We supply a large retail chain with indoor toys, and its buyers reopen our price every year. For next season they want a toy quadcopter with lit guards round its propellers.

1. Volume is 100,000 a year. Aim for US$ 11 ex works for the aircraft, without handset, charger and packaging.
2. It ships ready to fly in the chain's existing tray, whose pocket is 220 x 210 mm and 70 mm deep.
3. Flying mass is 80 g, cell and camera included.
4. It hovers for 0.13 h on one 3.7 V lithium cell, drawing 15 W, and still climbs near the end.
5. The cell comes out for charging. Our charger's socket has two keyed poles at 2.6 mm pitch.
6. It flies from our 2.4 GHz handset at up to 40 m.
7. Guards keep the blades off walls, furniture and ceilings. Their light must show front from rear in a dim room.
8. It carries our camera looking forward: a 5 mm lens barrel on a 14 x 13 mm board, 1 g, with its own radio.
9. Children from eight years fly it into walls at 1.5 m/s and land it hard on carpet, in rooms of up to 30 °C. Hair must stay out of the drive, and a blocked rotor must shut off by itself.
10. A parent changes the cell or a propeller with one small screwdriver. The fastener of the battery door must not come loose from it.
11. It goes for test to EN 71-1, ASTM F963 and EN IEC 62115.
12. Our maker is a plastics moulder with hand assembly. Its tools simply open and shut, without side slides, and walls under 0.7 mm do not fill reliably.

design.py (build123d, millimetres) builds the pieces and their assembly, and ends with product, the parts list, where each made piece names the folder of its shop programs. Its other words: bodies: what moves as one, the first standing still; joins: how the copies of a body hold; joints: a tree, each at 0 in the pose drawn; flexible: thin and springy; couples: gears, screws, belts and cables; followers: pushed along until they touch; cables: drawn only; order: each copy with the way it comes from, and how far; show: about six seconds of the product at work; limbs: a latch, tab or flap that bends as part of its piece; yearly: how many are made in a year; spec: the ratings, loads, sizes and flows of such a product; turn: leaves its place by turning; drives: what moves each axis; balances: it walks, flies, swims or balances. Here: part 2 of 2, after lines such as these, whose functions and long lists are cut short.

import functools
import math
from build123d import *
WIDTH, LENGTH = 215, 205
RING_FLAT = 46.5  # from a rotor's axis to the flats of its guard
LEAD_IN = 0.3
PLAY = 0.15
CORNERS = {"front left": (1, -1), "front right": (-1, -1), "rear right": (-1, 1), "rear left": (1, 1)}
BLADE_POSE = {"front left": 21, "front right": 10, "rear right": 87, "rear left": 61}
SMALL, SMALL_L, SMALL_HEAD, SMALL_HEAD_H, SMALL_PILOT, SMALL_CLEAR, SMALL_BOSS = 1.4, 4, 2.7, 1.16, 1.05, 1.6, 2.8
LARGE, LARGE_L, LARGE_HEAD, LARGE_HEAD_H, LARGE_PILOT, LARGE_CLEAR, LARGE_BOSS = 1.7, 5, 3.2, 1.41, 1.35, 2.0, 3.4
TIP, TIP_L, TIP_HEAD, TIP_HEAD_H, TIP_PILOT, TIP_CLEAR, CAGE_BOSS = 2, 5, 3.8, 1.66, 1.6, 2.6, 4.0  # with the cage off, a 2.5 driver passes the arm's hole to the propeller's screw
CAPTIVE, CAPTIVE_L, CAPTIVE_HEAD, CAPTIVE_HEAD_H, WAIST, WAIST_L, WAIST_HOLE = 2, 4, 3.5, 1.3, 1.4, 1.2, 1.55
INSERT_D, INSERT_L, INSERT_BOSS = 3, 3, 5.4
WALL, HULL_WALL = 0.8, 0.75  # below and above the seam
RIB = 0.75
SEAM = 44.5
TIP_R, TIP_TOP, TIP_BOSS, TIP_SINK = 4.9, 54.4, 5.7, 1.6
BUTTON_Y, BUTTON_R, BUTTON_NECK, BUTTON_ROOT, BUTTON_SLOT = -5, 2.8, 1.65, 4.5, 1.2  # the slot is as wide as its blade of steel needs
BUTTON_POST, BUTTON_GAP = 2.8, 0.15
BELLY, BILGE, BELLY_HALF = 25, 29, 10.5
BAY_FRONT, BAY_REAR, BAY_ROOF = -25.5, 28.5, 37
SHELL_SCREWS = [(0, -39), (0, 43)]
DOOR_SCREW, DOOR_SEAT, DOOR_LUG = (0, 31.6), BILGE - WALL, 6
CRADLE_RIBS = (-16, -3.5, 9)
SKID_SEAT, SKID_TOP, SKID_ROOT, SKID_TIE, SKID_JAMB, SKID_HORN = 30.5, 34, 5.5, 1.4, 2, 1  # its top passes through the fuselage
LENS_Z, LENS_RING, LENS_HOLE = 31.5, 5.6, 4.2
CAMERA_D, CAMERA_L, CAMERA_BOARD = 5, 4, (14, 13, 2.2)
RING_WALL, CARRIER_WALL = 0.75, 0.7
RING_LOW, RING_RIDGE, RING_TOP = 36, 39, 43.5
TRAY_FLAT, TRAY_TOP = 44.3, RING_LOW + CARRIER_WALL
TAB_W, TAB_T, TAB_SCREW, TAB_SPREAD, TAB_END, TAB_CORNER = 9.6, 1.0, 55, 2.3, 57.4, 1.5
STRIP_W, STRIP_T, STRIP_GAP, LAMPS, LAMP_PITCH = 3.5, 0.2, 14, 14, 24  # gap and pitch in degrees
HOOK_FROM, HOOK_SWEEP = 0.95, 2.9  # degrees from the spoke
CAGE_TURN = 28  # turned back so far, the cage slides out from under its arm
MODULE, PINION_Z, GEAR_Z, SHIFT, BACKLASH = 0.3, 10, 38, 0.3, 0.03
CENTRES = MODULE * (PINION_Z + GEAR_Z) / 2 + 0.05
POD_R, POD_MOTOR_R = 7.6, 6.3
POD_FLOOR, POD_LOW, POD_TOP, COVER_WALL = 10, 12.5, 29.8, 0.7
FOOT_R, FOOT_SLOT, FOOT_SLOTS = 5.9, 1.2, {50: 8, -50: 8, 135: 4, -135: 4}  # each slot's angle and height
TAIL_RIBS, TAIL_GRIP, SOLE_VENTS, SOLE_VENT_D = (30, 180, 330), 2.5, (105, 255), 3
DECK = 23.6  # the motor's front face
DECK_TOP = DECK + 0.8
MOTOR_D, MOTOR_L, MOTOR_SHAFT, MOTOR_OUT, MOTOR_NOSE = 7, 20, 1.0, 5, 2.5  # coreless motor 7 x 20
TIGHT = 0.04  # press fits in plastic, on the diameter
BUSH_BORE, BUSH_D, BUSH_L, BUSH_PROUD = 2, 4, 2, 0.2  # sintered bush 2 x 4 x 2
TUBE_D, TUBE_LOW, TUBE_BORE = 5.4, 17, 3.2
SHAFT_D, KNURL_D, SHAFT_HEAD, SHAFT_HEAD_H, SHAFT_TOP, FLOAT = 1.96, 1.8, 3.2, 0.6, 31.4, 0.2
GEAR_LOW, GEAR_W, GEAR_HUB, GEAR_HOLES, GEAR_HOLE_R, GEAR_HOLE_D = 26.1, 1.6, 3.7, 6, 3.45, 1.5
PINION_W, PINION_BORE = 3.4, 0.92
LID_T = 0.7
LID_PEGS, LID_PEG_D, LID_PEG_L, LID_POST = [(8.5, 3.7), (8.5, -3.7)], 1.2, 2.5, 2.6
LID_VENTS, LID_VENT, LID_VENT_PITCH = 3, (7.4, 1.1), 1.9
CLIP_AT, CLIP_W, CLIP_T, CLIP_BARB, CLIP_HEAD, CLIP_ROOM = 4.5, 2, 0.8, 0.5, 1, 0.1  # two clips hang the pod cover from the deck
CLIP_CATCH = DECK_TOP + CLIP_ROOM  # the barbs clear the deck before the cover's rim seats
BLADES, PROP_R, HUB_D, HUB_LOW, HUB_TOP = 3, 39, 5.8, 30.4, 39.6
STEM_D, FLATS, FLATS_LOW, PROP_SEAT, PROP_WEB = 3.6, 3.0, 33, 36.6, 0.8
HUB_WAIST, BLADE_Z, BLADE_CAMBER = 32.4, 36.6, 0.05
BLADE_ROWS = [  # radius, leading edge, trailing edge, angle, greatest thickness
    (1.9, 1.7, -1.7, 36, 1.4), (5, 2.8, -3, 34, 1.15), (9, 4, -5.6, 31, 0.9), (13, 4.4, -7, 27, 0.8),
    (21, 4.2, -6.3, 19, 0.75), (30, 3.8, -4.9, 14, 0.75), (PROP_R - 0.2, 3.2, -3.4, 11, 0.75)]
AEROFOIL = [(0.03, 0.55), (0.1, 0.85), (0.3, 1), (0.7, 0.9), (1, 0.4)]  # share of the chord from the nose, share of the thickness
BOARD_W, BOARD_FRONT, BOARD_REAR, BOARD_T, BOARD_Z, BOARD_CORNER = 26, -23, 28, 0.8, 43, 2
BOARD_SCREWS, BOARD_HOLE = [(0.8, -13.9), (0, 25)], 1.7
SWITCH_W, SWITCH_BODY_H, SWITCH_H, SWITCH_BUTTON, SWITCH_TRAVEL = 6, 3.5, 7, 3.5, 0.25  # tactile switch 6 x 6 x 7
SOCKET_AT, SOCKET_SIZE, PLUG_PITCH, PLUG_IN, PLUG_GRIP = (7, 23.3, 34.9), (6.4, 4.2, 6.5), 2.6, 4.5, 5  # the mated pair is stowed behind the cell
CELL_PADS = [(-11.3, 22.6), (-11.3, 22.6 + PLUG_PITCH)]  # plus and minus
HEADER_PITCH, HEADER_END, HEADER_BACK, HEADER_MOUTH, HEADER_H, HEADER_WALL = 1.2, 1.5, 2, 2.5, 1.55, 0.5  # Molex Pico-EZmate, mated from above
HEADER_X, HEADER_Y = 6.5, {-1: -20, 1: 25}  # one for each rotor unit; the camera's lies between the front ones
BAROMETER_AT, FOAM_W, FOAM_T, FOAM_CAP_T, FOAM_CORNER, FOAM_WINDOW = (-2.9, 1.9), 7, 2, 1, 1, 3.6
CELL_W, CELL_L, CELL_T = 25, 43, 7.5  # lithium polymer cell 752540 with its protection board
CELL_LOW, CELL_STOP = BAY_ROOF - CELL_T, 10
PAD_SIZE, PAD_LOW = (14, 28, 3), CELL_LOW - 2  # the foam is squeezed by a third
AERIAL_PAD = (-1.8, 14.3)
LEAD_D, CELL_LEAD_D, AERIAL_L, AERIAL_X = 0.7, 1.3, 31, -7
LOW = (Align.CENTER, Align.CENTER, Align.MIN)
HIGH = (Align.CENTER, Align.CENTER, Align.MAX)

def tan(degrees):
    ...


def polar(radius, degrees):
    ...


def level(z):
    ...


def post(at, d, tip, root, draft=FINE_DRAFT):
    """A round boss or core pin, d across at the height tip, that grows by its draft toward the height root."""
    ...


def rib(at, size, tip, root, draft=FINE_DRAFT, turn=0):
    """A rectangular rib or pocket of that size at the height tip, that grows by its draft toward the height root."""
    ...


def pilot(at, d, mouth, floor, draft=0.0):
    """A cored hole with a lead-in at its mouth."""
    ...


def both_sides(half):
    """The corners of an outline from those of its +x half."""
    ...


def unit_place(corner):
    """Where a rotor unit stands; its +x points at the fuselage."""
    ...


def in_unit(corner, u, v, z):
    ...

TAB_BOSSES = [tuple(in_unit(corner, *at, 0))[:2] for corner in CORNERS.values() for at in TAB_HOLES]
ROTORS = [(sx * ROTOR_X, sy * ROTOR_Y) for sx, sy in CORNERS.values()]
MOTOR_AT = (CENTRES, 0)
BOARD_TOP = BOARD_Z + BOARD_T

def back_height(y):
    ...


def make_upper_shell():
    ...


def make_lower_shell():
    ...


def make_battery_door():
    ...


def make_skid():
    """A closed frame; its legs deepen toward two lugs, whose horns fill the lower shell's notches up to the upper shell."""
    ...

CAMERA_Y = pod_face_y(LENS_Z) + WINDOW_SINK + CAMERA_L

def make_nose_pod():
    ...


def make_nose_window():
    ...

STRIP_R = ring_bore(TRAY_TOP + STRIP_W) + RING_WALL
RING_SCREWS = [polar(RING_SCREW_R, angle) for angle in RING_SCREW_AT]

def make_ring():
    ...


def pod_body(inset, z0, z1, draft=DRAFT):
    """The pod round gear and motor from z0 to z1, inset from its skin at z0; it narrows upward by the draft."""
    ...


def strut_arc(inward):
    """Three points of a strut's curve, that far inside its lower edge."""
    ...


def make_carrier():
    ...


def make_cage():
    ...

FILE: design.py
def foot_slots():
    """The cooling air that came down along the motor leaves by the slots."""
    slots = [rib((CENTRES + x, y), (2.4, FOOT_SLOT), top, -1, turn=angle) for angle, top in FOOT_SLOTS.items() for x, y in [polar(FOOT_R + 0.1, angle)]]
    return slots + [post((CENTRES + x, y), SOLE_VENT_D, COVER_WALL, -1, draft=0) for angle in SOLE_VENTS for x, y in [polar(SOLE_VENT_D / 2 + 1.1, angle)]]


def clip_windows():
    """The steel that forms each clip's barb comes up through the cover's floor."""
    return [rib((0, side * (CLIP_AT + 0.75)), (CLIP_W + 0.2, 1.5), CLIP_CATCH, POD_FLOOR - 1) for side in (1, -1)]


def cover_body(inset):
    top = POD_LOW + bool(inset)
    with BuildPart() as body:
        add(post((0, 0), 2 * (POD_R - inset - (POD_LOW - POD_FLOOR) * tan(3)), POD_FLOOR + inset, top, draft=3))
        add(post(MOTOR_AT, 2 * (FOOT_R - inset), inset, top, draft=math.degrees(math.atan2(POD_MOTOR_R - FOOT_R, POD_LOW))))
        fillet(body.edges().sort_by(Axis.Z)[0], 1.5 - inset)
    return body.part


@functools.cache
def make_pod_cover():
    lip = POD_R - CARRIER_WALL - 0.05 - PLAY
    with BuildPart() as room:
        add(cover_body(COVER_WALL))
        for angle in TAIL_RIBS:  # stepped ribs back the motor's rim and centre its tail
            can, seat = MOTOR_D / 2 + PLAY / 2, DECK - MOTOR_L - PLAY
            with BuildSketch(Plane((*MOTOR_AT, 0), x_dir=polar(1, angle), z_dir=polar(1, angle - 90))):
                Polygon((can - 0.8, 0), (can - 0.7, seat), (can, seat), (can, seat + TAIL_GRIP - 1), (can + 0.5, seat + TAIL_GRIP), (FOOT_R, seat + TAIL_GRIP), (FOOT_R, 0), align=None)
            extrude(amount=RIB / 2, both=True, mode=Mode.SUBTRACT)
    with BuildPart() as cover:
        add(cover_body(0))
        add([room.part, *foot_slots()], mode=Mode.SUBTRACT)
        for angle in (60, 140, 220, 300):  # lugs that centre it in the pod
            with BuildSketch(Plane.XZ.rotated((0, 0, angle))):
                Polygon((lip - 0.9, POD_FLOOR + 0.3), (lip + 0.4, POD_FLOOR + 0.3), (lip + 0.4, POD_LOW), (lip, POD_LOW), (lip - 0.2, POD_LOW + 1), (lip - 0.8, POD_LOW + 1), align=None)
            extrude(amount=COVER_WALL / 2, both=True)
        with BuildPart(mode=Mode.PRIVATE) as clip:
            back = CLIP_AT - CLIP_T
            add(rib((0, CLIP_AT - CLIP_T / 2), (CLIP_W, CLIP_T), CLIP_CATCH, POD_FLOOR + COVER_WALL / 2))
            with BuildSketch(Plane.YZ):
                Polygon((back, CLIP_CATCH), (CLIP_AT + CLIP_BARB, CLIP_CATCH), (CLIP_AT + CLIP_BARB, CLIP_CATCH + 0.2), (CLIP_AT - 0.1, CLIP_CATCH + CLIP_HEAD), (back, CLIP_CATCH + CLIP_HEAD), align=None)
            extrude(amount=CLIP_W / 2, both=True)
        add([clip.part, clip.part.mirror(Plane.XZ)])
        add(clip_windows(), mode=Mode.SUBTRACT)
    return cover.part


@functools.cache
def make_gear_lid():
    ledge = POD_TOP - LID_T
    with BuildPart() as lid:
        add(pod_body(CARRIER_WALL + 0.05 + PLAY, ledge, POD_TOP, draft=0))
        add(post((0, 0), GEAR_HUB + 0.8, ledge, POD_TOP, draft=0), mode=Mode.SUBTRACT)
        with BuildSketch(level(ledge)):  # the cooling air's inlet, under the blades' roots
            with Locations(MOTOR_AT), GridLocations(0, LID_VENT_PITCH, 1, LID_VENTS):
                SlotOverall(*LID_VENT)
        extrude(amount=LID_T, mode=Mode.SUBTRACT)
        with Locations(*[(*at, ledge) for at in LID_PEGS]):
            Cylinder(LID_PEG_D / 2, LID_PEG_L, align=HIGH)
        chamfer(lid.edges().filter_by(GeomType.CIRCLE).group_by(Axis.Z)[0], 0.2)
    return lid.part


# ---------------------------------------------------------------- Drive

def teeth(count, shift):
    """An involute wheel of 20 degrees with a tooth on +x."""
    pitch = MODULE * count / 2
    base, root, tip = pitch * math.cos(math.radians(20)), pitch - MODULE * (1.25 - shift), pitch + MODULE * (1 + shift)
    involute = lambda r: math.sqrt((r / base) ** 2 - 1) - math.acos(base / r)
    thick = MODULE * (math.pi / 2 + 2 * shift * tan(20)) - BACKLASH
    half = lambda r: math.degrees(thick / 2 / pitch + involute(pitch) - involute(max(r, base)))
    start = max(base, root)
    flank = [start, (2 * start + tip) / 3, tip]
    with BuildSketch() as wheel:
        with BuildLine():
            for k in range(count):
                mid, step = 360 * k / count, 360 / count
                for side in (-1, 1):
                    ThreePointArc(*[polar(r, mid + side * half(r)) for r in flank])
                    if root < base:
                        Line(polar(root, mid + side * half(root)), polar(base, mid + side * half(base)))
                Line(polar(tip, mid - half(tip)), polar(tip, mid + half(tip)))
                Line(polar(root, mid + half(root)), polar(root, mid + step - half(root)))
        make_face()
    return wheel.sketch


GEAR_SEAT = DECK_TOP + BUSH_PROUD + FLOAT
SHAFT_LOW = TUBE_LOW - BUSH_PROUD - FLOAT


@functools.cache
def make_main_gear():
    with BuildPart() as gear:
        extrude(teeth(GEAR_Z, -SHIFT).moved(Pos(0, 0, GEAR_LOW)), amount=GEAR_W, dir=(0, 0, 1))
        with Locations((0, 0, GEAR_LOW + GEAR_W)), PolarLocations(GEAR_HOLE_R, GEAR_HOLES):
            Hole(GEAR_HOLE_D / 2)
        add(post((0, 0), GEAR_HUB, GEAR_SEAT, GEAR_LOW, draft=0))
        add(post((0, 0), STEM_D, PROP_SEAT, GEAR_LOW + GEAR_W))
        chamfer(gear.edges().sort_by(Axis.Z)[-1], 0.2)
        for side in (1, -1):  # the flats that drive the propeller
            add(rib((0, side * (FLATS / 2 + 1)), (2 * GEAR_HUB, 2), FLATS_LOW - 0.3, PROP_SEAT + 1), mode=Mode.SUBTRACT)
        add(pilot((0, 0), KNURL_D - TIGHT, GEAR_SEAT, SHAFT_TOP), mode=Mode.SUBTRACT)  # pressed home, the floor stops on the shaft's tip and leaves the end float
        add(pilot((0, 0), SMALL_PILOT, PROP_SEAT, PROP_SEAT - SMALL_L), mode=Mode.SUBTRACT)
    return gear.part


@functools.cache
def make_pinion():
    top = DECK + MOTOR_OUT
    with BuildPart() as pinion:
        extrude(teeth(PINION_Z, SHIFT).moved(Pos(0, 0, top - PINION_W)), amount=PINION_W, dir=(0, 0, 1))
        with BuildSketch(level(top)):  # four flats bite on the shaft and yield into the corners between them
            RectangleRounded(PINION_BORE, PINION_BORE, PINION_BORE / 4)
        extrude(amount=-PINION_W, mode=Mode.SUBTRACT)
        add(post((0, 0), PINION_BORE - 0.1, top - PINION_W + 2 * LEAD_IN, top - PINION_W, draft=25), mode=Mode.SUBTRACT)
    return pinion.part


def shaft_profile(journal=SHAFT_D):
    """Radius and height, from the head to the knurled tip."""
    under = SHAFT_LOW - SHAFT_HEAD_H
    return [(0, under), (SHAFT_HEAD / 2 - 0.2, under), (SHAFT_HEAD / 2, under + 0.2), (SHAFT_HEAD / 2, SHAFT_LOW), (journal / 2, SHAFT_LOW), (journal / 2, GEAR_SEAT - 0.1),
            (KNURL_D / 2, GEAR_SEAT + 0.1), (KNURL_D / 2, SHAFT_TOP - LEAD_IN), (KNURL_D / 2 - 0.15, SHAFT_TOP), (0, SHAFT_TOP)]


@functools.cache
def make_rotor_shaft():
    with BuildPart() as shaft:
        with BuildSketch(Plane.XZ):
            Polygon(*shaft_profile(), align=None)
        revolve(axis=Axis.Z)
    return shaft.part


def blade_point(row, hand, share, lift=0.0):
    """(y, z) at that share of a section's chord, lifted from the camber line by that many thicknesses."""
    _, lead, trail, angle, thick = row
    y, bow = lead + share * (trail - lead), 4 * BLADE_CAMBER * (lead - trail) * share * (1 - share)
    return hand * y, BLADE_Z + y * tan(angle) + bow + lift * thick / math.cos(math.radians(angle))


def blade(hand):
    """An aerofoil with a round nose and a fine trailing edge."""
    with BuildPart() as wing:
        for row in BLADE_ROWS:
            with BuildSketch(Plane.YZ.offset(row[0])):
                with BuildLine():
                    tails = []
                    for side in (1, -1):
                        skin = [blade_point(row, hand, share, side * full / 2) for share, full in [(0, 0), *AEROFOIL]]
                        add(Edge.make_spline([Vector(point) for point in skin], parameters=[math.sqrt(share) for share, _ in [(0, 0), *AEROFOIL]]))
                        tails.append(skin[-1])
                    Line(*tails)
                make_face()
        loft()
    return wing.part


def propeller(hand):
    """Hand 1 lifts when it turns anticlockwise seen from above."""
    with BuildPart() as prop:
        with BuildSketch(Plane.XZ):
            Polygon((0, HUB_LOW), (HUB_D / 2 - 0.1, HUB_LOW), (HUB_D / 2 + 0.1, HUB_WAIST), (HUB_D / 2, HUB_TOP), (0, HUB_TOP), align=None)
        revolve(axis=Axis.Z)
        add([blade(hand).rotate(Axis.Z, 360 * k / BLADES) for k in range(BLADES)])
        with BuildPart(mode=Mode.PRIVATE) as socket:
            add(post((0, 0), STEM_D - TIGHT / 2, PROP_SEAT, HUB_LOW))  # a push fit on the stem's taper centres it
            for side in (1, -1):
                add(rib((0, side * (FLATS / 2 + 1.05)), (2 * GEAR_HUB, 2), FLATS_LOW, PROP_SEAT + 1), mode=Mode.SUBTRACT)
        add([socket.part, pilot((0, 0), GEAR_HUB + 0.2, HUB_LOW, HUB_LOW + 0.5)], mode=Mode.SUBTRACT)
        with Locations((0, 0, HUB_TOP)):
            CounterBoreHole(SMALL_CLEAR / 2, SMALL_HEAD / 2 + 0.4, HUB_TOP - PROP_SEAT - PROP_WEB, HUB_TOP - PROP_SEAT)
    return prop.part


@functools.cache
def make_propeller_a():
    return propeller(-1)


@functools.cache
def make_propeller_b():
    return propeller(1)


# ---------------------------------------------------------------- Board, foams and bought parts

def make_flight_board():
    with BuildPart() as board:
        with BuildSketch():
            with Locations((0, (BOARD_FRONT + BOARD_REAR) / 2)):
                RectangleRounded(BOARD_W, BOARD_REAR - BOARD_FRONT, BOARD_CORNER)
            with Locations(*BOARD_SCREWS):
                Circle(BOARD_HOLE / 2, mode=Mode.SUBTRACT)
        extrude(amount=BOARD_T)
    return board.part


def make_barometer_foam():  # open cells round the sensor, which stands free in the window
    with BuildPart() as foam:
        Box(FOAM_W, FOAM_W, FOAM_T, align=LOW)
        fillet(foam.edges().filter_by(Axis.Z), FOAM_CORNER)
        Hole(FOAM_WINDOW / 2)
    return foam.part


def make_barometer_cap():  # shuts the window against light and draught, 1 mm over the sensor's port
    with BuildPart() as cap:
        Box(FOAM_W, FOAM_W, FOAM_CAP_T, align=LOW)
        fillet(cap.edges().filter_by(Axis.Z), FOAM_CORNER)
    return cap.part


def make_cell_pad():
    with BuildPart() as pad:
        Box(*PAD_SIZE, align=LOW)
        fillet(pad.edges().filter_by(Axis.Z), FOAM_CORNER)
    return pad.part


def make_screw(d, length, head, head_h):
    with BuildPart() as screw:
        with BuildSketch(Plane.XZ):
            Polygon((0, -length), (0.15, -length), (d / 2, 0.8 * d - length), (d / 2, 0), (head / 2, 0), (head / 2, 0.58 * head_h), (0.35 * head, head_h), (0, head_h), align=None)
        revolve(axis=Axis.Z)
        with Locations((0, 0, head_h)):
            for turn in (0, 90):
                Box(0.55 * head, 0.13 * head, 0.6 * head_h, rotation=(0, 0, turn), align=HIGH, mode=Mode.SUBTRACT)
    return screw.part


def make_captive_screw():
    with BuildPart() as screw:
        with BuildSketch(Plane.XZ):
            Polygon((0, -CAPTIVE_L), (CAPTIVE / 2 - 0.2, -CAPTIVE_L), (CAPTIVE / 2, 0.2 - CAPTIVE_L), (CAPTIVE / 2, -WAIST_L), (WAIST / 2, -WAIST_L), (WAIST / 2, 0),
                    (CAPTIVE_HEAD / 2, 0), (CAPTIVE_HEAD / 2, 0.58 * CAPTIVE_HEAD_H), (0.35 * CAPTIVE_HEAD, CAPTIVE_HEAD_H), (0, CAPTIVE_HEAD_H), align=None)
        revolve(axis=Axis.Z)
        with Locations((0, 0, CAPTIVE_HEAD_H)):
            for turn in (0, 90):
                Box(0.55 * CAPTIVE_HEAD, 0.13 * CAPTIVE_HEAD, 0.6 * CAPTIVE_HEAD_H, rotation=(0, 0, turn), align=HIGH, mode=Mode.SUBTRACT)
    return screw.part


def make_insert():
    with BuildPart() as insert:
        Cylinder(INSERT_D / 2, INSERT_L, align=HIGH)
        Hole(CAPTIVE / 2)
    return insert.part


def make_motor_can():
    with BuildPart() as can:
        Cylinder(MOTOR_D / 2, MOTOR_L, align=HIGH)
        fillet(can.edges().group_by(Axis.Z)[-1], 0.4)
        Cylinder(MOTOR_NOSE / 2, 0.5, align=LOW)
        with Locations((0, 0, -MOTOR_L)):
            Cylinder(MOTOR_D / 2 - 0.5, 0.4, align=LOW, mode=Mode.SUBTRACT)  # the rear cap lies inside the rim
        with Locations((0, 0, 0.5)):
            Hole(MOTOR_SHAFT / 2 + 0.03, MOTOR_L - 1.5)
    return can.part


def make_motor_shaft():
    with BuildPart() as shaft:
        with Locations((0, 0, MOTOR_OUT)):
            Cylinder(MOTOR_SHAFT / 2, MOTOR_OUT + MOTOR_L - 3, align=HIGH)
        chamfer(shaft.edges().group_by(Axis.Z)[-1], 0.1)
    return shaft.part


def make_bush():
    with BuildPart() as bush:
        Cylinder(BUSH_D / 2, BUSH_L, align=LOW)
        Hole(BUSH_BORE / 2)
        chamfer(bush.edges().filter_by(GeomType.CIRCLE), 0.1)
    return bush.part


def make_light_strip():  # the ring's ribs pinch it against the inner wall
    with BuildPart() as strip:
        with BuildSketch(Plane.XZ.rotated((0, 0, STRIP_GAP / 2))):
            with Locations((STRIP_R, TRAY_TOP)):
                Rectangle(STRIP_T, STRIP_W, align=(Align.MIN, Align.MIN))
        revolve(axis=Axis.Z, revolution_arc=360 - STRIP_GAP)
        with Locations((0, 0, TRAY_TOP + STRIP_W - 0.8)), PolarLocations(STRIP_R + STRIP_T + 0.25, LAMPS, 180 - LAMP_PITCH * (LAMPS - 1) / 2, LAMP_PITCH * LAMPS):
            Box(0.6, 2, 1.25)
    return strip.part


def make_switch_body():
    with BuildPart() as body:
        Box(SWITCH_W, SWITCH_W, SWITCH_BODY_H, align=LOW)
        with GridLocations(SWITCH_W + 1.4, 4.5, 2, 2):
            Box(1.6, 0.7, 0.3, align=LOW)
        with Locations((0, 0, SWITCH_BODY_H)):
            Hole(SWITCH_BUTTON / 2 + 0.1, 0.8 + SWITCH_TRAVEL)
    return body.part


def make_switch_button():
    with BuildPart() as button:
        with Locations((0, 0, SWITCH_H)):
            Cylinder(SWITCH_BUTTON / 2, SWITCH_H - SWITCH_BODY_H + 0.8, align=HIGH)
        chamfer(button.faces().sort_by(Axis.Z)[-1].edges(), 0.15)
    return button.part


def plug_section(grown):
    """Two corners are cut, so that the plug goes in one way only."""
    with BuildSketch() as section:
        Rectangle(SOCKET_SIZE[0] - 1.2 + grown, SOCKET_SIZE[1] - 1.2 + grown)
        chamfer(section.vertices().group_by(Axis.Y)[-1], 0.8)
    return section.sketch


def make_battery_socket():
    with BuildPart() as socket:
        Box(*SOCKET_SIZE, align=HIGH)
        extrude(plug_section(0).moved(Pos(0, 0, -SOCKET_SIZE[2])), amount=PLUG_IN, dir=(0, 0, 1), mode=Mode.SUBTRACT)
    return socket.part


def make_battery_plug():
    with BuildPart() as plug:
        extrude(plug_section(0.02), amount=PLUG_IN, dir=(0, 0, 1))
        Box(*SOCKET_SIZE[:2], PLUG_GRIP, align=HIGH)
    return plug.part


def header_plug(poles, grown=0.0):
    """A plug as it lies in its socket, the leads toward -y. Its shoulders and one cut corner let it in one way only."""
    half, neck = (poles - 1) * HEADER_PITCH / 2 + HEADER_END - HEADER_WALL + grown, poles * HEADER_PITCH / 2 + grown
    back, shoulder = HEADER_BACK - HEADER_WALL + grown, HEADER_WALL - HEADER_MOUTH - grown
    with BuildPart() as plug:
        with BuildSketch(level(HEADER_WALL / 2)) as outline:
            Polygon(*both_sides([(neck, -HEADER_MOUTH), (neck, shoulder), (half, shoulder), (half, back)]), align=None)
            chamfer(outline.vertices().group_by(Axis.Y)[-1].sort_by(Axis.X)[0], HEADER_WALL)
        extrude(amount=HEADER_H - HEADER_WALL / 2)
    return plug.part


def header_socket(poles):
    with BuildPart() as socket:
        with Locations((0, (HEADER_BACK - HEADER_MOUTH) / 2)):
            Box((poles - 1) * HEADER_PITCH + 2 * HEADER_END, HEADER_BACK + HEADER_MOUTH, HEADER_H, align=LOW)
        add(header_plug(poles, -0.01), mode=Mode.SUBTRACT)
    return socket.part


def make_unit_socket():
    return header_socket(4)


def make_unit_plug():
    return header_plug(4)


def make_camera_socket():
    return header_socket(2)


def make_camera_plug():
    return header_plug(2)


def make_cell():
    with BuildPart() as cell:
        Box(CELL_W, CELL_L, CELL_T, align=LOW)
        fillet(cell.edges().filter_by(Axis.Y), 2)
    return cell.part


def make_camera():
    with BuildPart() as camera:
        Cylinder(CAMERA_D / 2, CAMERA_L - 0.6, align=LOW)
        chamfer(camera.edges().sort_by(Axis.Z)[-1], LEAD_IN)
        with Locations((0, CAMERA_BOARD[1] / 2 - 3.5)):
            Box(*CAMERA_BOARD, align=HIGH)
    return camera.part


CELL_Y = BAY_FRONT + 0.5 + CELL_L / 2
UNITS = [unit_place(corner) for corner in CORNERS.values()]
SPINS = [BLADE_POSE[name] - unit.orientation.Z for name, unit in zip(CORNERS, UNITS)]
UPWARD = Rot(180, 0, 0)
HEADERS = [Location((sx * HEADER_X, HEADER_Y[sy], BOARD_TOP), 180 * (sy > 0)) for sx, sy in CORNERS.values()]
CAMERA_HEADER = Pos(0, HEADER_Y[-1], BOARD_TOP)
STOWED = Plane(SOCKET_AT, x_dir=(0, 1, 0), z_dir=(1, 0, 0)).location

if __name__ == "__main__":
    small_screw, large_screw = make_screw(SMALL, SMALL_L, SMALL_HEAD, SMALL_HEAD_H), make_screw(LARGE, LARGE_L, LARGE_HEAD, LARGE_HEAD_H)
    tip_screw = make_screw(TIP, TIP_L, TIP_HEAD, TIP_HEAD_H)
    unit_socket, unit_plug = make_unit_socket(), make_unit_plug()
    motor_can, motor_shaft, bush, strip = make_motor_can(), make_motor_shaft(), make_bush(), make_light_strip()
    rotors = [unit * Rot(0, 0, spin) for unit, spin in zip(UNITS, SPINS)]
    pinions = [unit * Pos(*MOTOR_AT) * Rot(0, 0, 180 / PINION_Z - spin * GEAR_Z / PINION_Z) for unit, spin in zip(UNITS, SPINS)]
    assembly = Compound(children=[
        Location() * make_lower_shell(),  # Lower shell-1
        Location() * make_upper_shell(),  # Upper shell-1
        Location() * make_battery_door(),  # Battery door-1
        Location() * make_skid(),  # Tail skid-1
        Location() * make_nose_pod(),  # Nose pod-1
        Location() * make_nose_window(),  # Nose window-1
        Pos(0, CAMERA_Y, LENS_Z) * Rot(90, 0, 0) * make_camera(),  # Camera-1
        Pos(0, 0, BOARD_Z) * make_flight_board(),  # Flight board-1
        Pos(*BAROMETER_AT, BOARD_TOP) * make_barometer_foam(),  # Barometer foam-1
        Pos(*BAROMETER_AT, BOARD_TOP + FOAM_T) * make_barometer_cap(),  # Barometer cap-1
        Pos(0, BUTTON_Y, BOARD_TOP) * make_switch_body(),  # Power switch-1
        Pos(0, BUTTON_Y, BOARD_TOP) * make_switch_button(),  # Power switch plunger-1
        *[place * unit_socket for place in HEADERS],  # Unit socket
        *[place * unit_plug for place in HEADERS],  # Unit plug
        CAMERA_HEADER * make_camera_socket(),  # Camera socket-1
        CAMERA_HEADER * make_camera_plug(),  # Camera plug-1
        STOWED * make_battery_socket(),  # Battery socket-1
        STOWED * Pos(0, 0, -SOCKET_SIZE[2]) * make_battery_plug(),  # Battery plug-1
        Pos(0, CELL_Y, CELL_LOW) * make_cell(),  # Cell-1
        Pos(0, CRADLE_RIBS[1], PAD_LOW) * make_cell_pad(),  # Cell pad-1
        *[unit * make_carrier() for unit in UNITS],  # Carrier
        *[unit * make_ring() for unit in UNITS[:2]],  # Blue ring
        *[unit * make_ring() for unit in UNITS[2:]],  # Green ring
        *[unit * strip for unit in UNITS[:2]],  # Blue light strip
        *[unit * strip for unit in UNITS[2:]],  # Green light strip
        *[unit * make_cage() for unit in UNITS],  # Cage
        *[unit * make_pod_cover() for unit in UNITS],  # Pod cover
        *[unit * make_gear_lid() for unit in UNITS],  # Gear lid
        *[unit * Pos(*MOTOR_AT, DECK) * motor_can for unit in UNITS[1::2]],  # Motor
        *[place * Pos(0, 0, DECK) * motor_shaft for place in pinions[1::2]],  # Motor shaft
        *[unit * Pos(*MOTOR_AT, DECK) * motor_can for unit in UNITS[0::2]],  # Counter motor
        *[place * Pos(0, 0, DECK) * motor_shaft for place in pinions[0::2]],  # Counter motor shaft
        *[place * make_pinion() for place in pinions],  # Pinion
        *[unit * Pos(0, 0, z) * bush for unit in UNITS for z in (TUBE_LOW - BUSH_PROUD, DECK_TOP + BUSH_PROUD - BUSH_L)],  # Bush
        *[place * make_rotor_shaft() for place in rotors],  # Rotor shaft
        *[place * make_main_gear() for place in rotors],  # Main gear
        *[place * make_propeller_a() for place in rotors[0::2]],  # Propeller A
        *[place * make_propeller_b() for place in rotors[1::2]],  # Propeller B
        *[place * Pos(0, 0, PROP_SEAT + PROP_WEB) * small_screw for place in rotors],  # Propeller screw
        *[unit * Pos(*at, RING_LOW) * UPWARD * small_screw for unit in UNITS for at in RING_SCREWS],  # Ring screw
        *[Pos(*at, TIP_TOP - TIP_SINK) * tip_screw for at in ROTORS],  # Arm screw
        *[Pos(*at, BOARD_TOP) * small_screw for at in BOARD_SCREWS],  # Board screw
        *[Pos(*at, RING_RIDGE + WALL) * small_screw for at in TAB_BOSSES],  # Tab screw
        *[Pos(*at, SEAM - 1) * UPWARD * large_screw for at in SHELL_SCREWS],  # Shell screw
        Pos(*DOOR_SCREW, BILGE) * UPWARD * make_insert(),  # Door insert-1
        Pos(*DOOR_SCREW, DOOR_SEAT) * UPWARD * make_captive_screw(),  # Door screw-1
    ])


def lead(points, colour, d=LEAD_D):
    return {"d": d, "finish": f"{colour} plastic", "through": [["frame", [round(c, 2) for c in at], [round(c, 3) for c in way]] for at, way in points]}


def pole(header, poles, number):
    """Where a lead enters its plug, and the way it runs there; poles count from 1."""
    x, z = (number - (poles + 1) / 2) * HEADER_PITCH, HEADER_H / 2 + 0.1
    at = (header * Pos(x, -HEADER_MOUTH, z)).position
    return at, (header * Pos(x, 1 - HEADER_MOUTH, z)).position - at


def unit_leads(corner, header, colours):
    """The motor's pair runs down, up inside the foot and along the inboard strut; the light strip's pair joins it in the tab's channel.
    All four pass between the tab's bosses and rise to the unit's plug."""
    place = lambda u, v, z, du, dv, dz: (in_unit(corner, u, v, z), in_unit(corner, du, dv, dz) - in_unit(corner, 0, 0, 0))
    groove = Edge.make_three_point_arc(*strut_arc(1.4))
    cap, riser = DECK - MOTOR_L + 0.4, CENTRES + MOTOR_D / 2 + 0.9
    upper, lower = RING_RIDGE - 0.5, RING_LOW + TAB_T + 0.5

    def to_plug(v, z, number):
        at, way = pole(header, 4, number)
        bend = 3 * LEAD_D + 0.2 + upper - z
        return [place(TAB_SCREW - 2, v, z, 1, 0, 0), place(TAB_END, v, z, 1, 0, 0), place(TAB_END + bend, v, z + bend, 0, 0, 1), (at - way, way), (at, way)]

    leads = []
    for side, colour, motor_pole, light_pole in zip((1, -1), colours, (3, 4), (1, 2)):
        v = side * LEAD_D / 2
        way = [place(CENTRES - 0.4, v, cap, 0, 0, -1), place(riser - 2.4, v, cap - 2.4, 1, 0, 0), place(riser, v, cap, 0, 0, 1), place(riser, v, POD_LOW - 1.7, 0, 0, 1),
               *[place((groove @ t).X, v, (groove @ t).Y, (groove % t).X, 0, (groove % t).Y) for t in (0, 0.33, 0.66, 0.98)], place(RING_FLAT + 1, v, upper, 1, 0, 0)]
        leads.append(lead(way + to_plug(v, upper, motor_pole), colour))
        x, y = polar(STRIP_R + STRIP_T + LEAD_D / 2, side * STRIP_GAP / 2)
        leads.append(lead([place(x, y, lower + 0.5, 0.2, -side, 0), place(RING_FLAT + 2, side * 1.6, lower, 1, -side * 0.3, 0), *to_plug(v, lower, light_pole)], "grey" if side > 0 else "yellow"))
    return leads


def battery_leads(side, pad, colour):
    """One pole of the cell's short lead to its plug, and of the board's 45 mm lead to the socket. That one lies in a loop on the door:
    with the door off, cell, plug and socket hang 15 mm and more below the belly, where fingers hold both halves."""
    x, y, z = SOCKET_AT
    y, grip, end = y + side * PLUG_PITCH / 2, x - SOCKET_SIZE[2] - PLUG_GRIP, CELL_Y + CELL_L / 2
    floor, bend = BELLY + WALL + CELL_LEAD_D / 2 + 0.3, 3 * CELL_LEAD_D + 0.2
    from_cell = [((grip - (y - end), end, z), (0, 1, 0)), ((grip, y, z), (1, 0, 0))]
    from_board = [((*pad, BOARD_Z), DOWN), ((*pad, floor + bend), DOWN), ((pad[0] + bend, pad[1], floor), (1, 0, 0)), ((x, y + 0.6, floor), (1, -0.1, 0)),
                  ((x + bend, y + 0.3, (floor + z) / 2), UP), ((x, y, z), (-1, 0, 0))]
    return [lead(way, colour, CELL_LEAD_D) for way in (from_cell, from_board)]


def camera_lead(number, colour):
    at, way = pole(CAMERA_HEADER, 2, number)
    beside = math.copysign(3.8, at.X)
    return lead([((beside, CAMERA_Y + CAMERA_BOARD[2], LENS_Z + 7), (0, 1, 0)), ((beside, SHELL_SCREWS[0][1], BOARD_Z), (0, 1, 0.7)),
                 ((at.X, BOARD_FRONT - 6, BOARD_TOP + 2), (0, 1, 0)), (at, way)], colour)

def unit_steps(k, ring, strip, prop):
    can, shaft = MOTORS[k - 1]
    return [{"group": f"motor {k}", "steps": [{"put": [can, shaft]}, put(f"Pinion-{k}", UP, 8)]},
            {"group": f"guard {k}", "steps": [{"put": [ring]}, put(strip, DOWN)]},
            {"group": f"unit {k}", "steps": [
                {"put": [f"Carrier-{k}"]}, put(f"Bush-{2 * k}", UP), put(f"Bush-{2 * k - 1}", DOWN), put(f"Rotor shaft-{k}", DOWN, 25), put(f"@motor {k}", DOWN, 25),
                put(f"Main gear-{k}", UP), put(f"Gear lid-{k}", UP), put(f"Pod cover-{k}", DOWN), put(prop, UP), put(f"Propeller screw-{k}", UP),
                put(f"@guard {k}", UP), put([f"Ring screw-{len(RING_SCREWS) * (k - 1) + n + 1}" for n in range(len(RING_SCREWS))], DOWN)]}]


def cage_step(k, corner):
    """A cage goes on last, as it does after a change of propeller: it slides in under the arm and turns into its hooks."""
    out = in_unit(corner, *polar(1, 180 - HOOK_FROM - HOOK_SWEEP / 2), 0) - in_unit(corner, 0, 0, 0)
    return {**put(f"Cage-{k}", [round(c, 4) for c in out], 2 * RING_FLAT), "turn": {"at": [*ROTORS[k - 1], RING_TOP], "axis": UP, "angle": CAGE_TURN}}


def put(copies, way, travel=20):
    return {"put": [copies] if isinstance(copies, str) else copies, "from": way, "travel": travel}


def copies(name, count):
    return [f"{name}-{n + 1}" for n in range(count)]


UP, DOWN = [0, 0, 1], [0, 0, -1]
NUMBERED = list(enumerate(CORNERS, 1))
RINGS = copies("Blue ring", 2) + copies("Green ring", 2)
STRIPS = copies("Blue light strip", 2) + copies("Green light strip", 2)
PROPELLERS = ["Propeller A-1", "Propeller B-1", "Propeller A-2", "Propeller B-2"]
SENSE = dict(zip(CORNERS, (-1, 1, -1, 1)))  # one hand of propeller on each diagonal
WHITE = "white plastic"
# One mesh reverses the turn: seen from above, a clockwise motor drives Propeller B, and a counter motor the clockwise Propeller A.
MOTORS = [(f"{kind}-{n}", f"{kind} shaft-{n}") for n in (1, 2) for kind in ("Counter motor", "Motor")]
MOTOR = "coreless motor 7 x 20, shaft 1, 3.7 V, 70000 rpm, 0.44 ohm, windings rated for 100 deg C"
MOTOR_KINDS = {"Motor": f"{MOTOR}, clockwise seen on the shaft, red (plus) and blue leads",
               "Counter motor": f"{MOTOR}, anticlockwise seen on the shaft, white (plus) and black leads"}
SWITCH = "tactile switch 6 x 6 x 7, surface mount, 3.5 N"
HEADER = "Molex Pico-EZmate, 1.2 pitch, keyed, 3 A"
HEADER_PAIRS = [("Camera", 1), *[("Unit", k) for k, _ in NUMBERED]]
product = {
    "name": "Toy quadcopter with lit ring guards",
    "yearly": 100000,
    "pieces": {
        "Lower shell": {"folder": "lower_shell", "material": "PP", "finish": WHITE},
        "Upper shell": {"folder": "upper_shell", "material": "PP", "finish": WHITE},
        "Battery door": {"folder": "battery_door", "material": "PP", "finish": WHITE},
        "Tail skid": {"folder": "tail_skid", "material": "PP", "finish": WHITE},
        "Nose pod": {"folder": "nose_pod", "material": "ABS", "finish": "#55565c plastic"},
        "Nose window": {"folder": "nose_window", "material": "PC", "finish": "translucent #10123a plastic"},  # polished, clear and tinted navy
        "Flight board": {"folder": "flight_board", "material": "FR4", "finish": "green"},
        "Barometer foam": {"folder": "barometer_foam", "material": "foam", "finish": "black foam"},
        "Barometer cap": {"folder": "barometer_cap", "material": "foam", "finish": "black foam"},
        "Cell pad": {"folder": "cell_pad", "material": "foam", "finish": "black foam"},
        "Carrier": {"folder": "carrier", "material": "PP", "finish": WHITE},
        "Blue ring": {"folder": "ring", "material": "PP", "finish": "translucent #6cbcf8 plastic"},
        "Green ring": {"folder": "ring", "material": "PP", "finish": "translucent #7ceeb8 plastic"},
        "Cage": {"folder": "cage", "material": "PP", "finish": WHITE},
        "Pod cover": {"folder": "pod_cover", "material": "PP", "finish": WHITE},
        "Gear lid": {"folder": "gear_lid", "material": "PP", "finish": "#66625f plastic"},
        "Pinion": {"folder": "pinion", "material": "PA6", "finish": WHITE},
        "Main gear": {"folder": "main_gear", "material": "acetal (POM)", "finish": WHITE},
        "Rotor shaft": {"folder": "rotor_shaft", "material": "stainless steel 304", "finish": "steel"},
        "Propeller A": {"folder": "propeller_a", "material": "PP", "finish": "#14b4ea plastic"},
        "Propeller B": {"folder": "propeller_b", "material": "PP", "finish": "#14b4ea plastic"},
        **{kind: {"bought": name, "material": "steel, nickel plated", "finish": "nickel", "grams": 3.31} for kind, name in MOTOR_KINDS.items()},
        **{f"{kind} shaft": {"bought": name, "material": "stainless steel", "finish": "steel", "grams": 0.18} for kind, name in MOTOR_KINDS.items()},
        "Bush": {"bought": "sintered bronze bush 2 x 4 x 2, oiled", "material": "sintered bronze", "finish": "bronze", "grams": 0.12},
        "Blue light strip": {"bought": "flexible LED strip 3.5 x 260, 14 blue LEDs with resistors, 3.7 V 0.3 W", "material": "polyimide", "finish": "#2f8cff plastic", "grams": 0.4, "flexible": True},
        "Green light strip": {"bought": "flexible LED strip 3.5 x 260, 14 green LEDs with resistors, 3.7 V 0.3 W", "material": "polyimide", "finish": "#2fe070 plastic", "grams": 0.4, "flexible": True},
        "Camera": {"bought": "camera module with its own radio, VGA, 3.7 V 0.4 W", "material": "FR4", "finish": "black plastic", "grams": 1.0},
        "Power switch": {"bought": SWITCH, "material": "pa6", "finish": "black plastic", "grams": 0.25},
        "Power switch plunger": {"bought": SWITCH, "material": "pom", "finish": "grey plastic", "grams": 0.05},
        "Unit socket": {"bought": f"board socket, 4 poles, {HEADER}", "material": "pa6", "finish": "black plastic", "grams": 0.04},
        "Unit plug": {"bought": f"plug, 4 poles, {HEADER}", "material": "pa6", "finish": WHITE, "grams": 0.04},
        "Camera socket": {"bought": f"board socket, 2 poles, {HEADER}", "material": "pa6", "finish": "black plastic", "grams": 0.03},
        "Camera plug": {"bought": f"plug, 2 poles, {HEADER}", "material": "pa6", "finish": WHITE, "grams": 0.02},
        "Battery socket": {"bought": "battery socket, 2 poles, keyed, 15 A, on a 45 mm silicone lead", "material": "pa6", "finish": WHITE, "grams": 0.3},
        "Battery plug": {"bought": "battery plug, 2 poles, keyed, 15 A, on the cell's lead", "material": "pa6", "finish": WHITE, "grams": 0.3},
        "Cell": {"bought": "lithium polymer pouch cell 752540, 3.7 V, 600 mAh, 25 C, with 12 A protection board and thermistor", "material": "cell in aluminium foil", "finish": "aluminium", "grams": 15},
        **{f"{name} screw": {"bought": f"TAPPING {SMALL}x{SMALL_L}"} for name in ("Propeller", "Ring", "Board", "Tab")},
        "Arm screw": {"bought": f"TAPPING {TIP}x{TIP_L}"},
        "Shell screw": {"bought": f"TAPPING {LARGE}x{LARGE_L}"},
        "Door screw": {"bought": f"captive pan head screw M{CAPTIVE} x {CAPTIVE_L}, waisted, cross recess", "material": "steel", "finish": "zinc steel",
                       "threads": [{"male": True, "d": CAPTIVE, "pitch": 0.4, "from": [0, 0, -WAIST_L], "to": [0, 0, -CAPTIVE_L]}]},
        "Door insert": {"bought": f"INSERT M{CAPTIVE}x{INSERT_L}"},
    },
    "bodies": {
        "frame": ["Lower shell-1"],
        **{f"{name} rotor": [f"Rotor shaft-{k}", f"Main gear-{k}", PROPELLERS[k - 1], f"Propeller screw-{k}"] for k, name in NUMBERED},
        **{f"{name} motor": [MOTORS[k - 1][1], f"Pinion-{k}"] for k, name in NUMBERED},
        "switch plunger": ["Power switch plunger-1"],
    },
    "joins": [
        # Motors and bushes also lie between stops; the main gear sits on a knurl; the pinion's bore has four flats; the propeller has two flats and a screw too.
        *[[*pair, "press"] for k, _ in NUMBERED for pair in (
            (MOTORS[k - 1][0], f"Carrier-{k}"), (f"Pinion-{k}", MOTORS[k - 1][1]), (f"Main gear-{k}", f"Rotor shaft-{k}"), (PROPELLERS[k - 1], f"Main gear-{k}"), (f"Gear lid-{k}", f"Carrier-{k}"))],
        *[[f"Bush-{2 * k - n}", f"Carrier-{k}", "press"] for k, _ in NUMBERED for n in (0, 1)],
        *[[*pair, "snap"] for k, _ in NUMBERED for pair in ((f"Cage-{k}", RINGS[k - 1]), (f"Pod cover-{k}", f"Carrier-{k}"))],
        ["Door insert-1", "Lower shell-1", "press"],
        ["Nose window-1", "Nose pod-1", "glue"], ["Camera-1", "Nose pod-1", "glue"],
        *[[f"{kind} plug-{k}", f"{kind} socket-{k}", "press"] for kind, k in (("Battery", 1), *HEADER_PAIRS)],  # their sprung contacts hold them
        ["Power switch-1", "Flight board-1", "solder"], *[[f"{kind} socket-{k}", "Flight board-1", "solder"] for kind, k in HEADER_PAIRS],
        ["Barometer foam-1", "Flight board-1", "glue"], ["Barometer cap-1", "Barometer foam-1", "glue"], ["Cell pad-1", "Cell-1", "glue"],
    ],
    "joints": [
        *[{"name": f"{name} rotor", "type": "hinge", "on": "frame", "moves": f"{name} rotor", "at": [*ROTORS[k - 1], DECK], "axis": UP} for k, name in NUMBERED],
        *[{"name": f"{name} motor", "type": "hinge", "on": "frame", "moves": f"{name} motor", "at": list(in_unit(CORNERS[name], *MOTOR_AT, DECK)), "axis": UP} for name in CORNERS],
        {"name": "switch", "type": "slide", "on": "frame", "moves": "switch plunger", "at": [0, BUTTON_Y, BOARD_TOP + SWITCH_H], "axis": DOWN, "range": [0, SWITCH_TRAVEL]},
    ],
    # The tongue has no stop of its own: it bends until the switch bottoms, 0.15 to 0.75 mm with the tolerances. The range is the nominal one
    "limbs": [{"name": "power button", "of": "Upper shell-1", "at": [0, BUTTON_ROOT, back_height(BUTTON_ROOT) - HULL_WALL / 2], "axis": [1, 0, 0],
               "box": [[-BUTTON_R - 0.02, BUTTON_Y - BUTTON_R - 0.02, BOARD_TOP + SWITCH_H], [BUTTON_R + 0.02, BUTTON_ROOT, back_height(BUTTON_ROOT) + 1]],
               "range": [0, round(math.degrees((BUTTON_GAP + SWITCH_TRAVEL) / (BUTTON_ROOT - BUTTON_Y + BUTTON_POST / 2)), 1)]}],
    "followers": [{"joint": "switch", "between": ["Power switch plunger-1", "power button"], "toward": -1}],
    "couples": [{"follows": f"{name} motor", "drive": f"{name} rotor", "ratio": -GEAR_Z / PINION_Z, "between": [f"Pinion-{k}", f"Main gear-{k}"]} for k, name in NUMBERED],
    # At the propeller, after 3.8 : 1: 1.8 mN m at 9,650 rpm in hover, 11 mN m stalled, and 12,750 rpm at full throttle on a charged cell.
    # The motor's name gives its speed without load; with its propeller it turns 48,500 rpm at most.
    "drives": [{"joint": f"{name} rotor", "by": list(MOTORS[k - 1]), "rated": 0.002, "peak": 0.011, "speed": 76500, "brake": False} for k, name in NUMBERED],
    "balances": True,  # it flies
    # Rails: VBAT, 3.7 V from the cell through a keyed 15 A plug and the lead to J1; 4 A in hover, 8 A at full throttle, 17 to 19 A with all four motors stalled.
    #        The cell's protection opens at 12 A, below the plug's rating.
    #        +3V0, 3.0 V 40 mA from regulator U5, for controller U1, inertial sensor U2, radio U3 and barometer U4, all on the board.
    # Motors: 1.1 A each in hover, 1.9 A at full throttle, 6.7 A stalled on a charged cell; from VBAT, switched by Q1 to Q4 (5 A, 20 A in pulses) with flyback diodes.
    #         U1 reads each one's current on a 10 milliohm shunt, and drops all four gates when one has drawn over 3 A for 0.1 s.
    # Lights: 80 mA a ring from VBAT, switched by Q5 (front) and Q6 (rear).
    # Each rotor unit has one keyed plug, in J2 to J5: 1 light minus (grey), 2 light plus (yellow), 3 motor plus (red or white), 4 motor minus (blue or black).
    # Camera: 110 mA from VBAT, switched by Q7; a keyed plug in J6. Aerial: a quarter-wave wire in J7. It and the lead in J1 are soldered before the board is fitted.
    # Stop: power button SW1, held for 2 s, wakes U1 or shuts it down; the resistors at the gates then hold every motor off. There are no brakes or encoders.
    "cables": [
        *[cable for (name, corner), header in zip(CORNERS.items(), HEADERS) for cable in unit_leads(corner, header, ("white", "black") if SENSE[name] < 0 else ("red", "blue"))],
        *battery_leads(-1, CELL_PADS[0], "red"), *battery_leads(1, CELL_PADS[1], "black"), camera_lead(1, "red"), camera_lead(2, "black"),
        lead([((*AERIAL_PAD, BOARD_TOP), UP), ((AERIAL_X, AERIAL_PAD[1] - 7, BOARD_TOP + 6), (0, -1, 0)), ((AERIAL_X, AERIAL_PAD[1] - AERIAL_L + 6, BOARD_TOP + 6), (0, -1, 0))], "grey"),
    ],
    "order": [
        *[step for k, _ in NUMBERED for step in unit_steps(k, RINGS[k - 1], STRIPS[k - 1], PROPELLERS[k - 1])],
        {"group": "nose", "steps": [{"put": ["Nose pod-1"]}, put("Nose window-1", [0, -1, 0]), put("Camera-1", [0, 1, 0])]},
        {"group": "board", "steps": [{"put": ["Flight board-1"]}, put(["Power switch-1", "Power switch plunger-1"], UP), put(["Camera socket-1", *copies("Unit socket", 4)], UP),
                                     put("Barometer foam-1", UP), put("Barometer cap-1", UP)]},
        {"group": "cell", "steps": [{"put": ["Cell-1"]}, put("Cell pad-1", DOWN)]},
        {"group": "battery plug", "steps": [{"put": ["Battery socket-1"]}, put("Battery plug-1", [-1, 0, 0])]},  # mated outside the bay, on their leads
        {"put": ["Lower shell-1"]}, put("Door insert-1", DOWN), {"put": ["Tail skid-1"], "path": [[0, 0, SEAM - SKID_SEAT + 2], [0, 15, 0]]},
        put("@nose", UP, 30), put("@board", UP), put(copies("Board screw", 2), UP),
        *[put(f"@unit {k}", UP, 60) for k, _ in NUMBERED], put(copies("Tab screw", len(TAB_BOSSES)), UP), put(["Camera plug-1", *copies("Unit plug", 4)], UP),
        put("Upper shell-1", UP, 30), put(copies("Shell screw", 2), DOWN, 30), *[cage_step(k, CORNERS[name]) for k, name in NUMBERED], put(copies("Arm screw", 4), UP),
        put("@battery plug", DOWN), put("@cell", DOWN),
        {**put("Battery door-1", [0, 0.94, -0.34], 15), "turn": {"at": [0, BAY_FRONT - WALL, BELLY + WALL], "axis": [1, 0, 0], "angle": -20}}, put("Door screw-1", DOWN),
    ],
    "show": [
        {"move": {"power button": 2}, "seconds": 0.4}, {"move": {"power button": 0}, "light": True, "seconds": 0.6},
        {"move": {f"{name} rotor": SENSE[name] * 360 for name in CORNERS}, "seconds": 1.5},
        {"move": {f"{name} rotor": SENSE[name] * 2880 for name in CORNERS}, "seconds": 3.5, "steady": True},
    ],
    "spec": {"size": [WIDTH, LENGTH, None], "grams": 80, "volts": 3.7, "watts": 15, "run_hours": 0.13,
             "loads": [{"on": prop, "newtons": 0.42, "way": UP} for prop in PROPELLERS]},
}
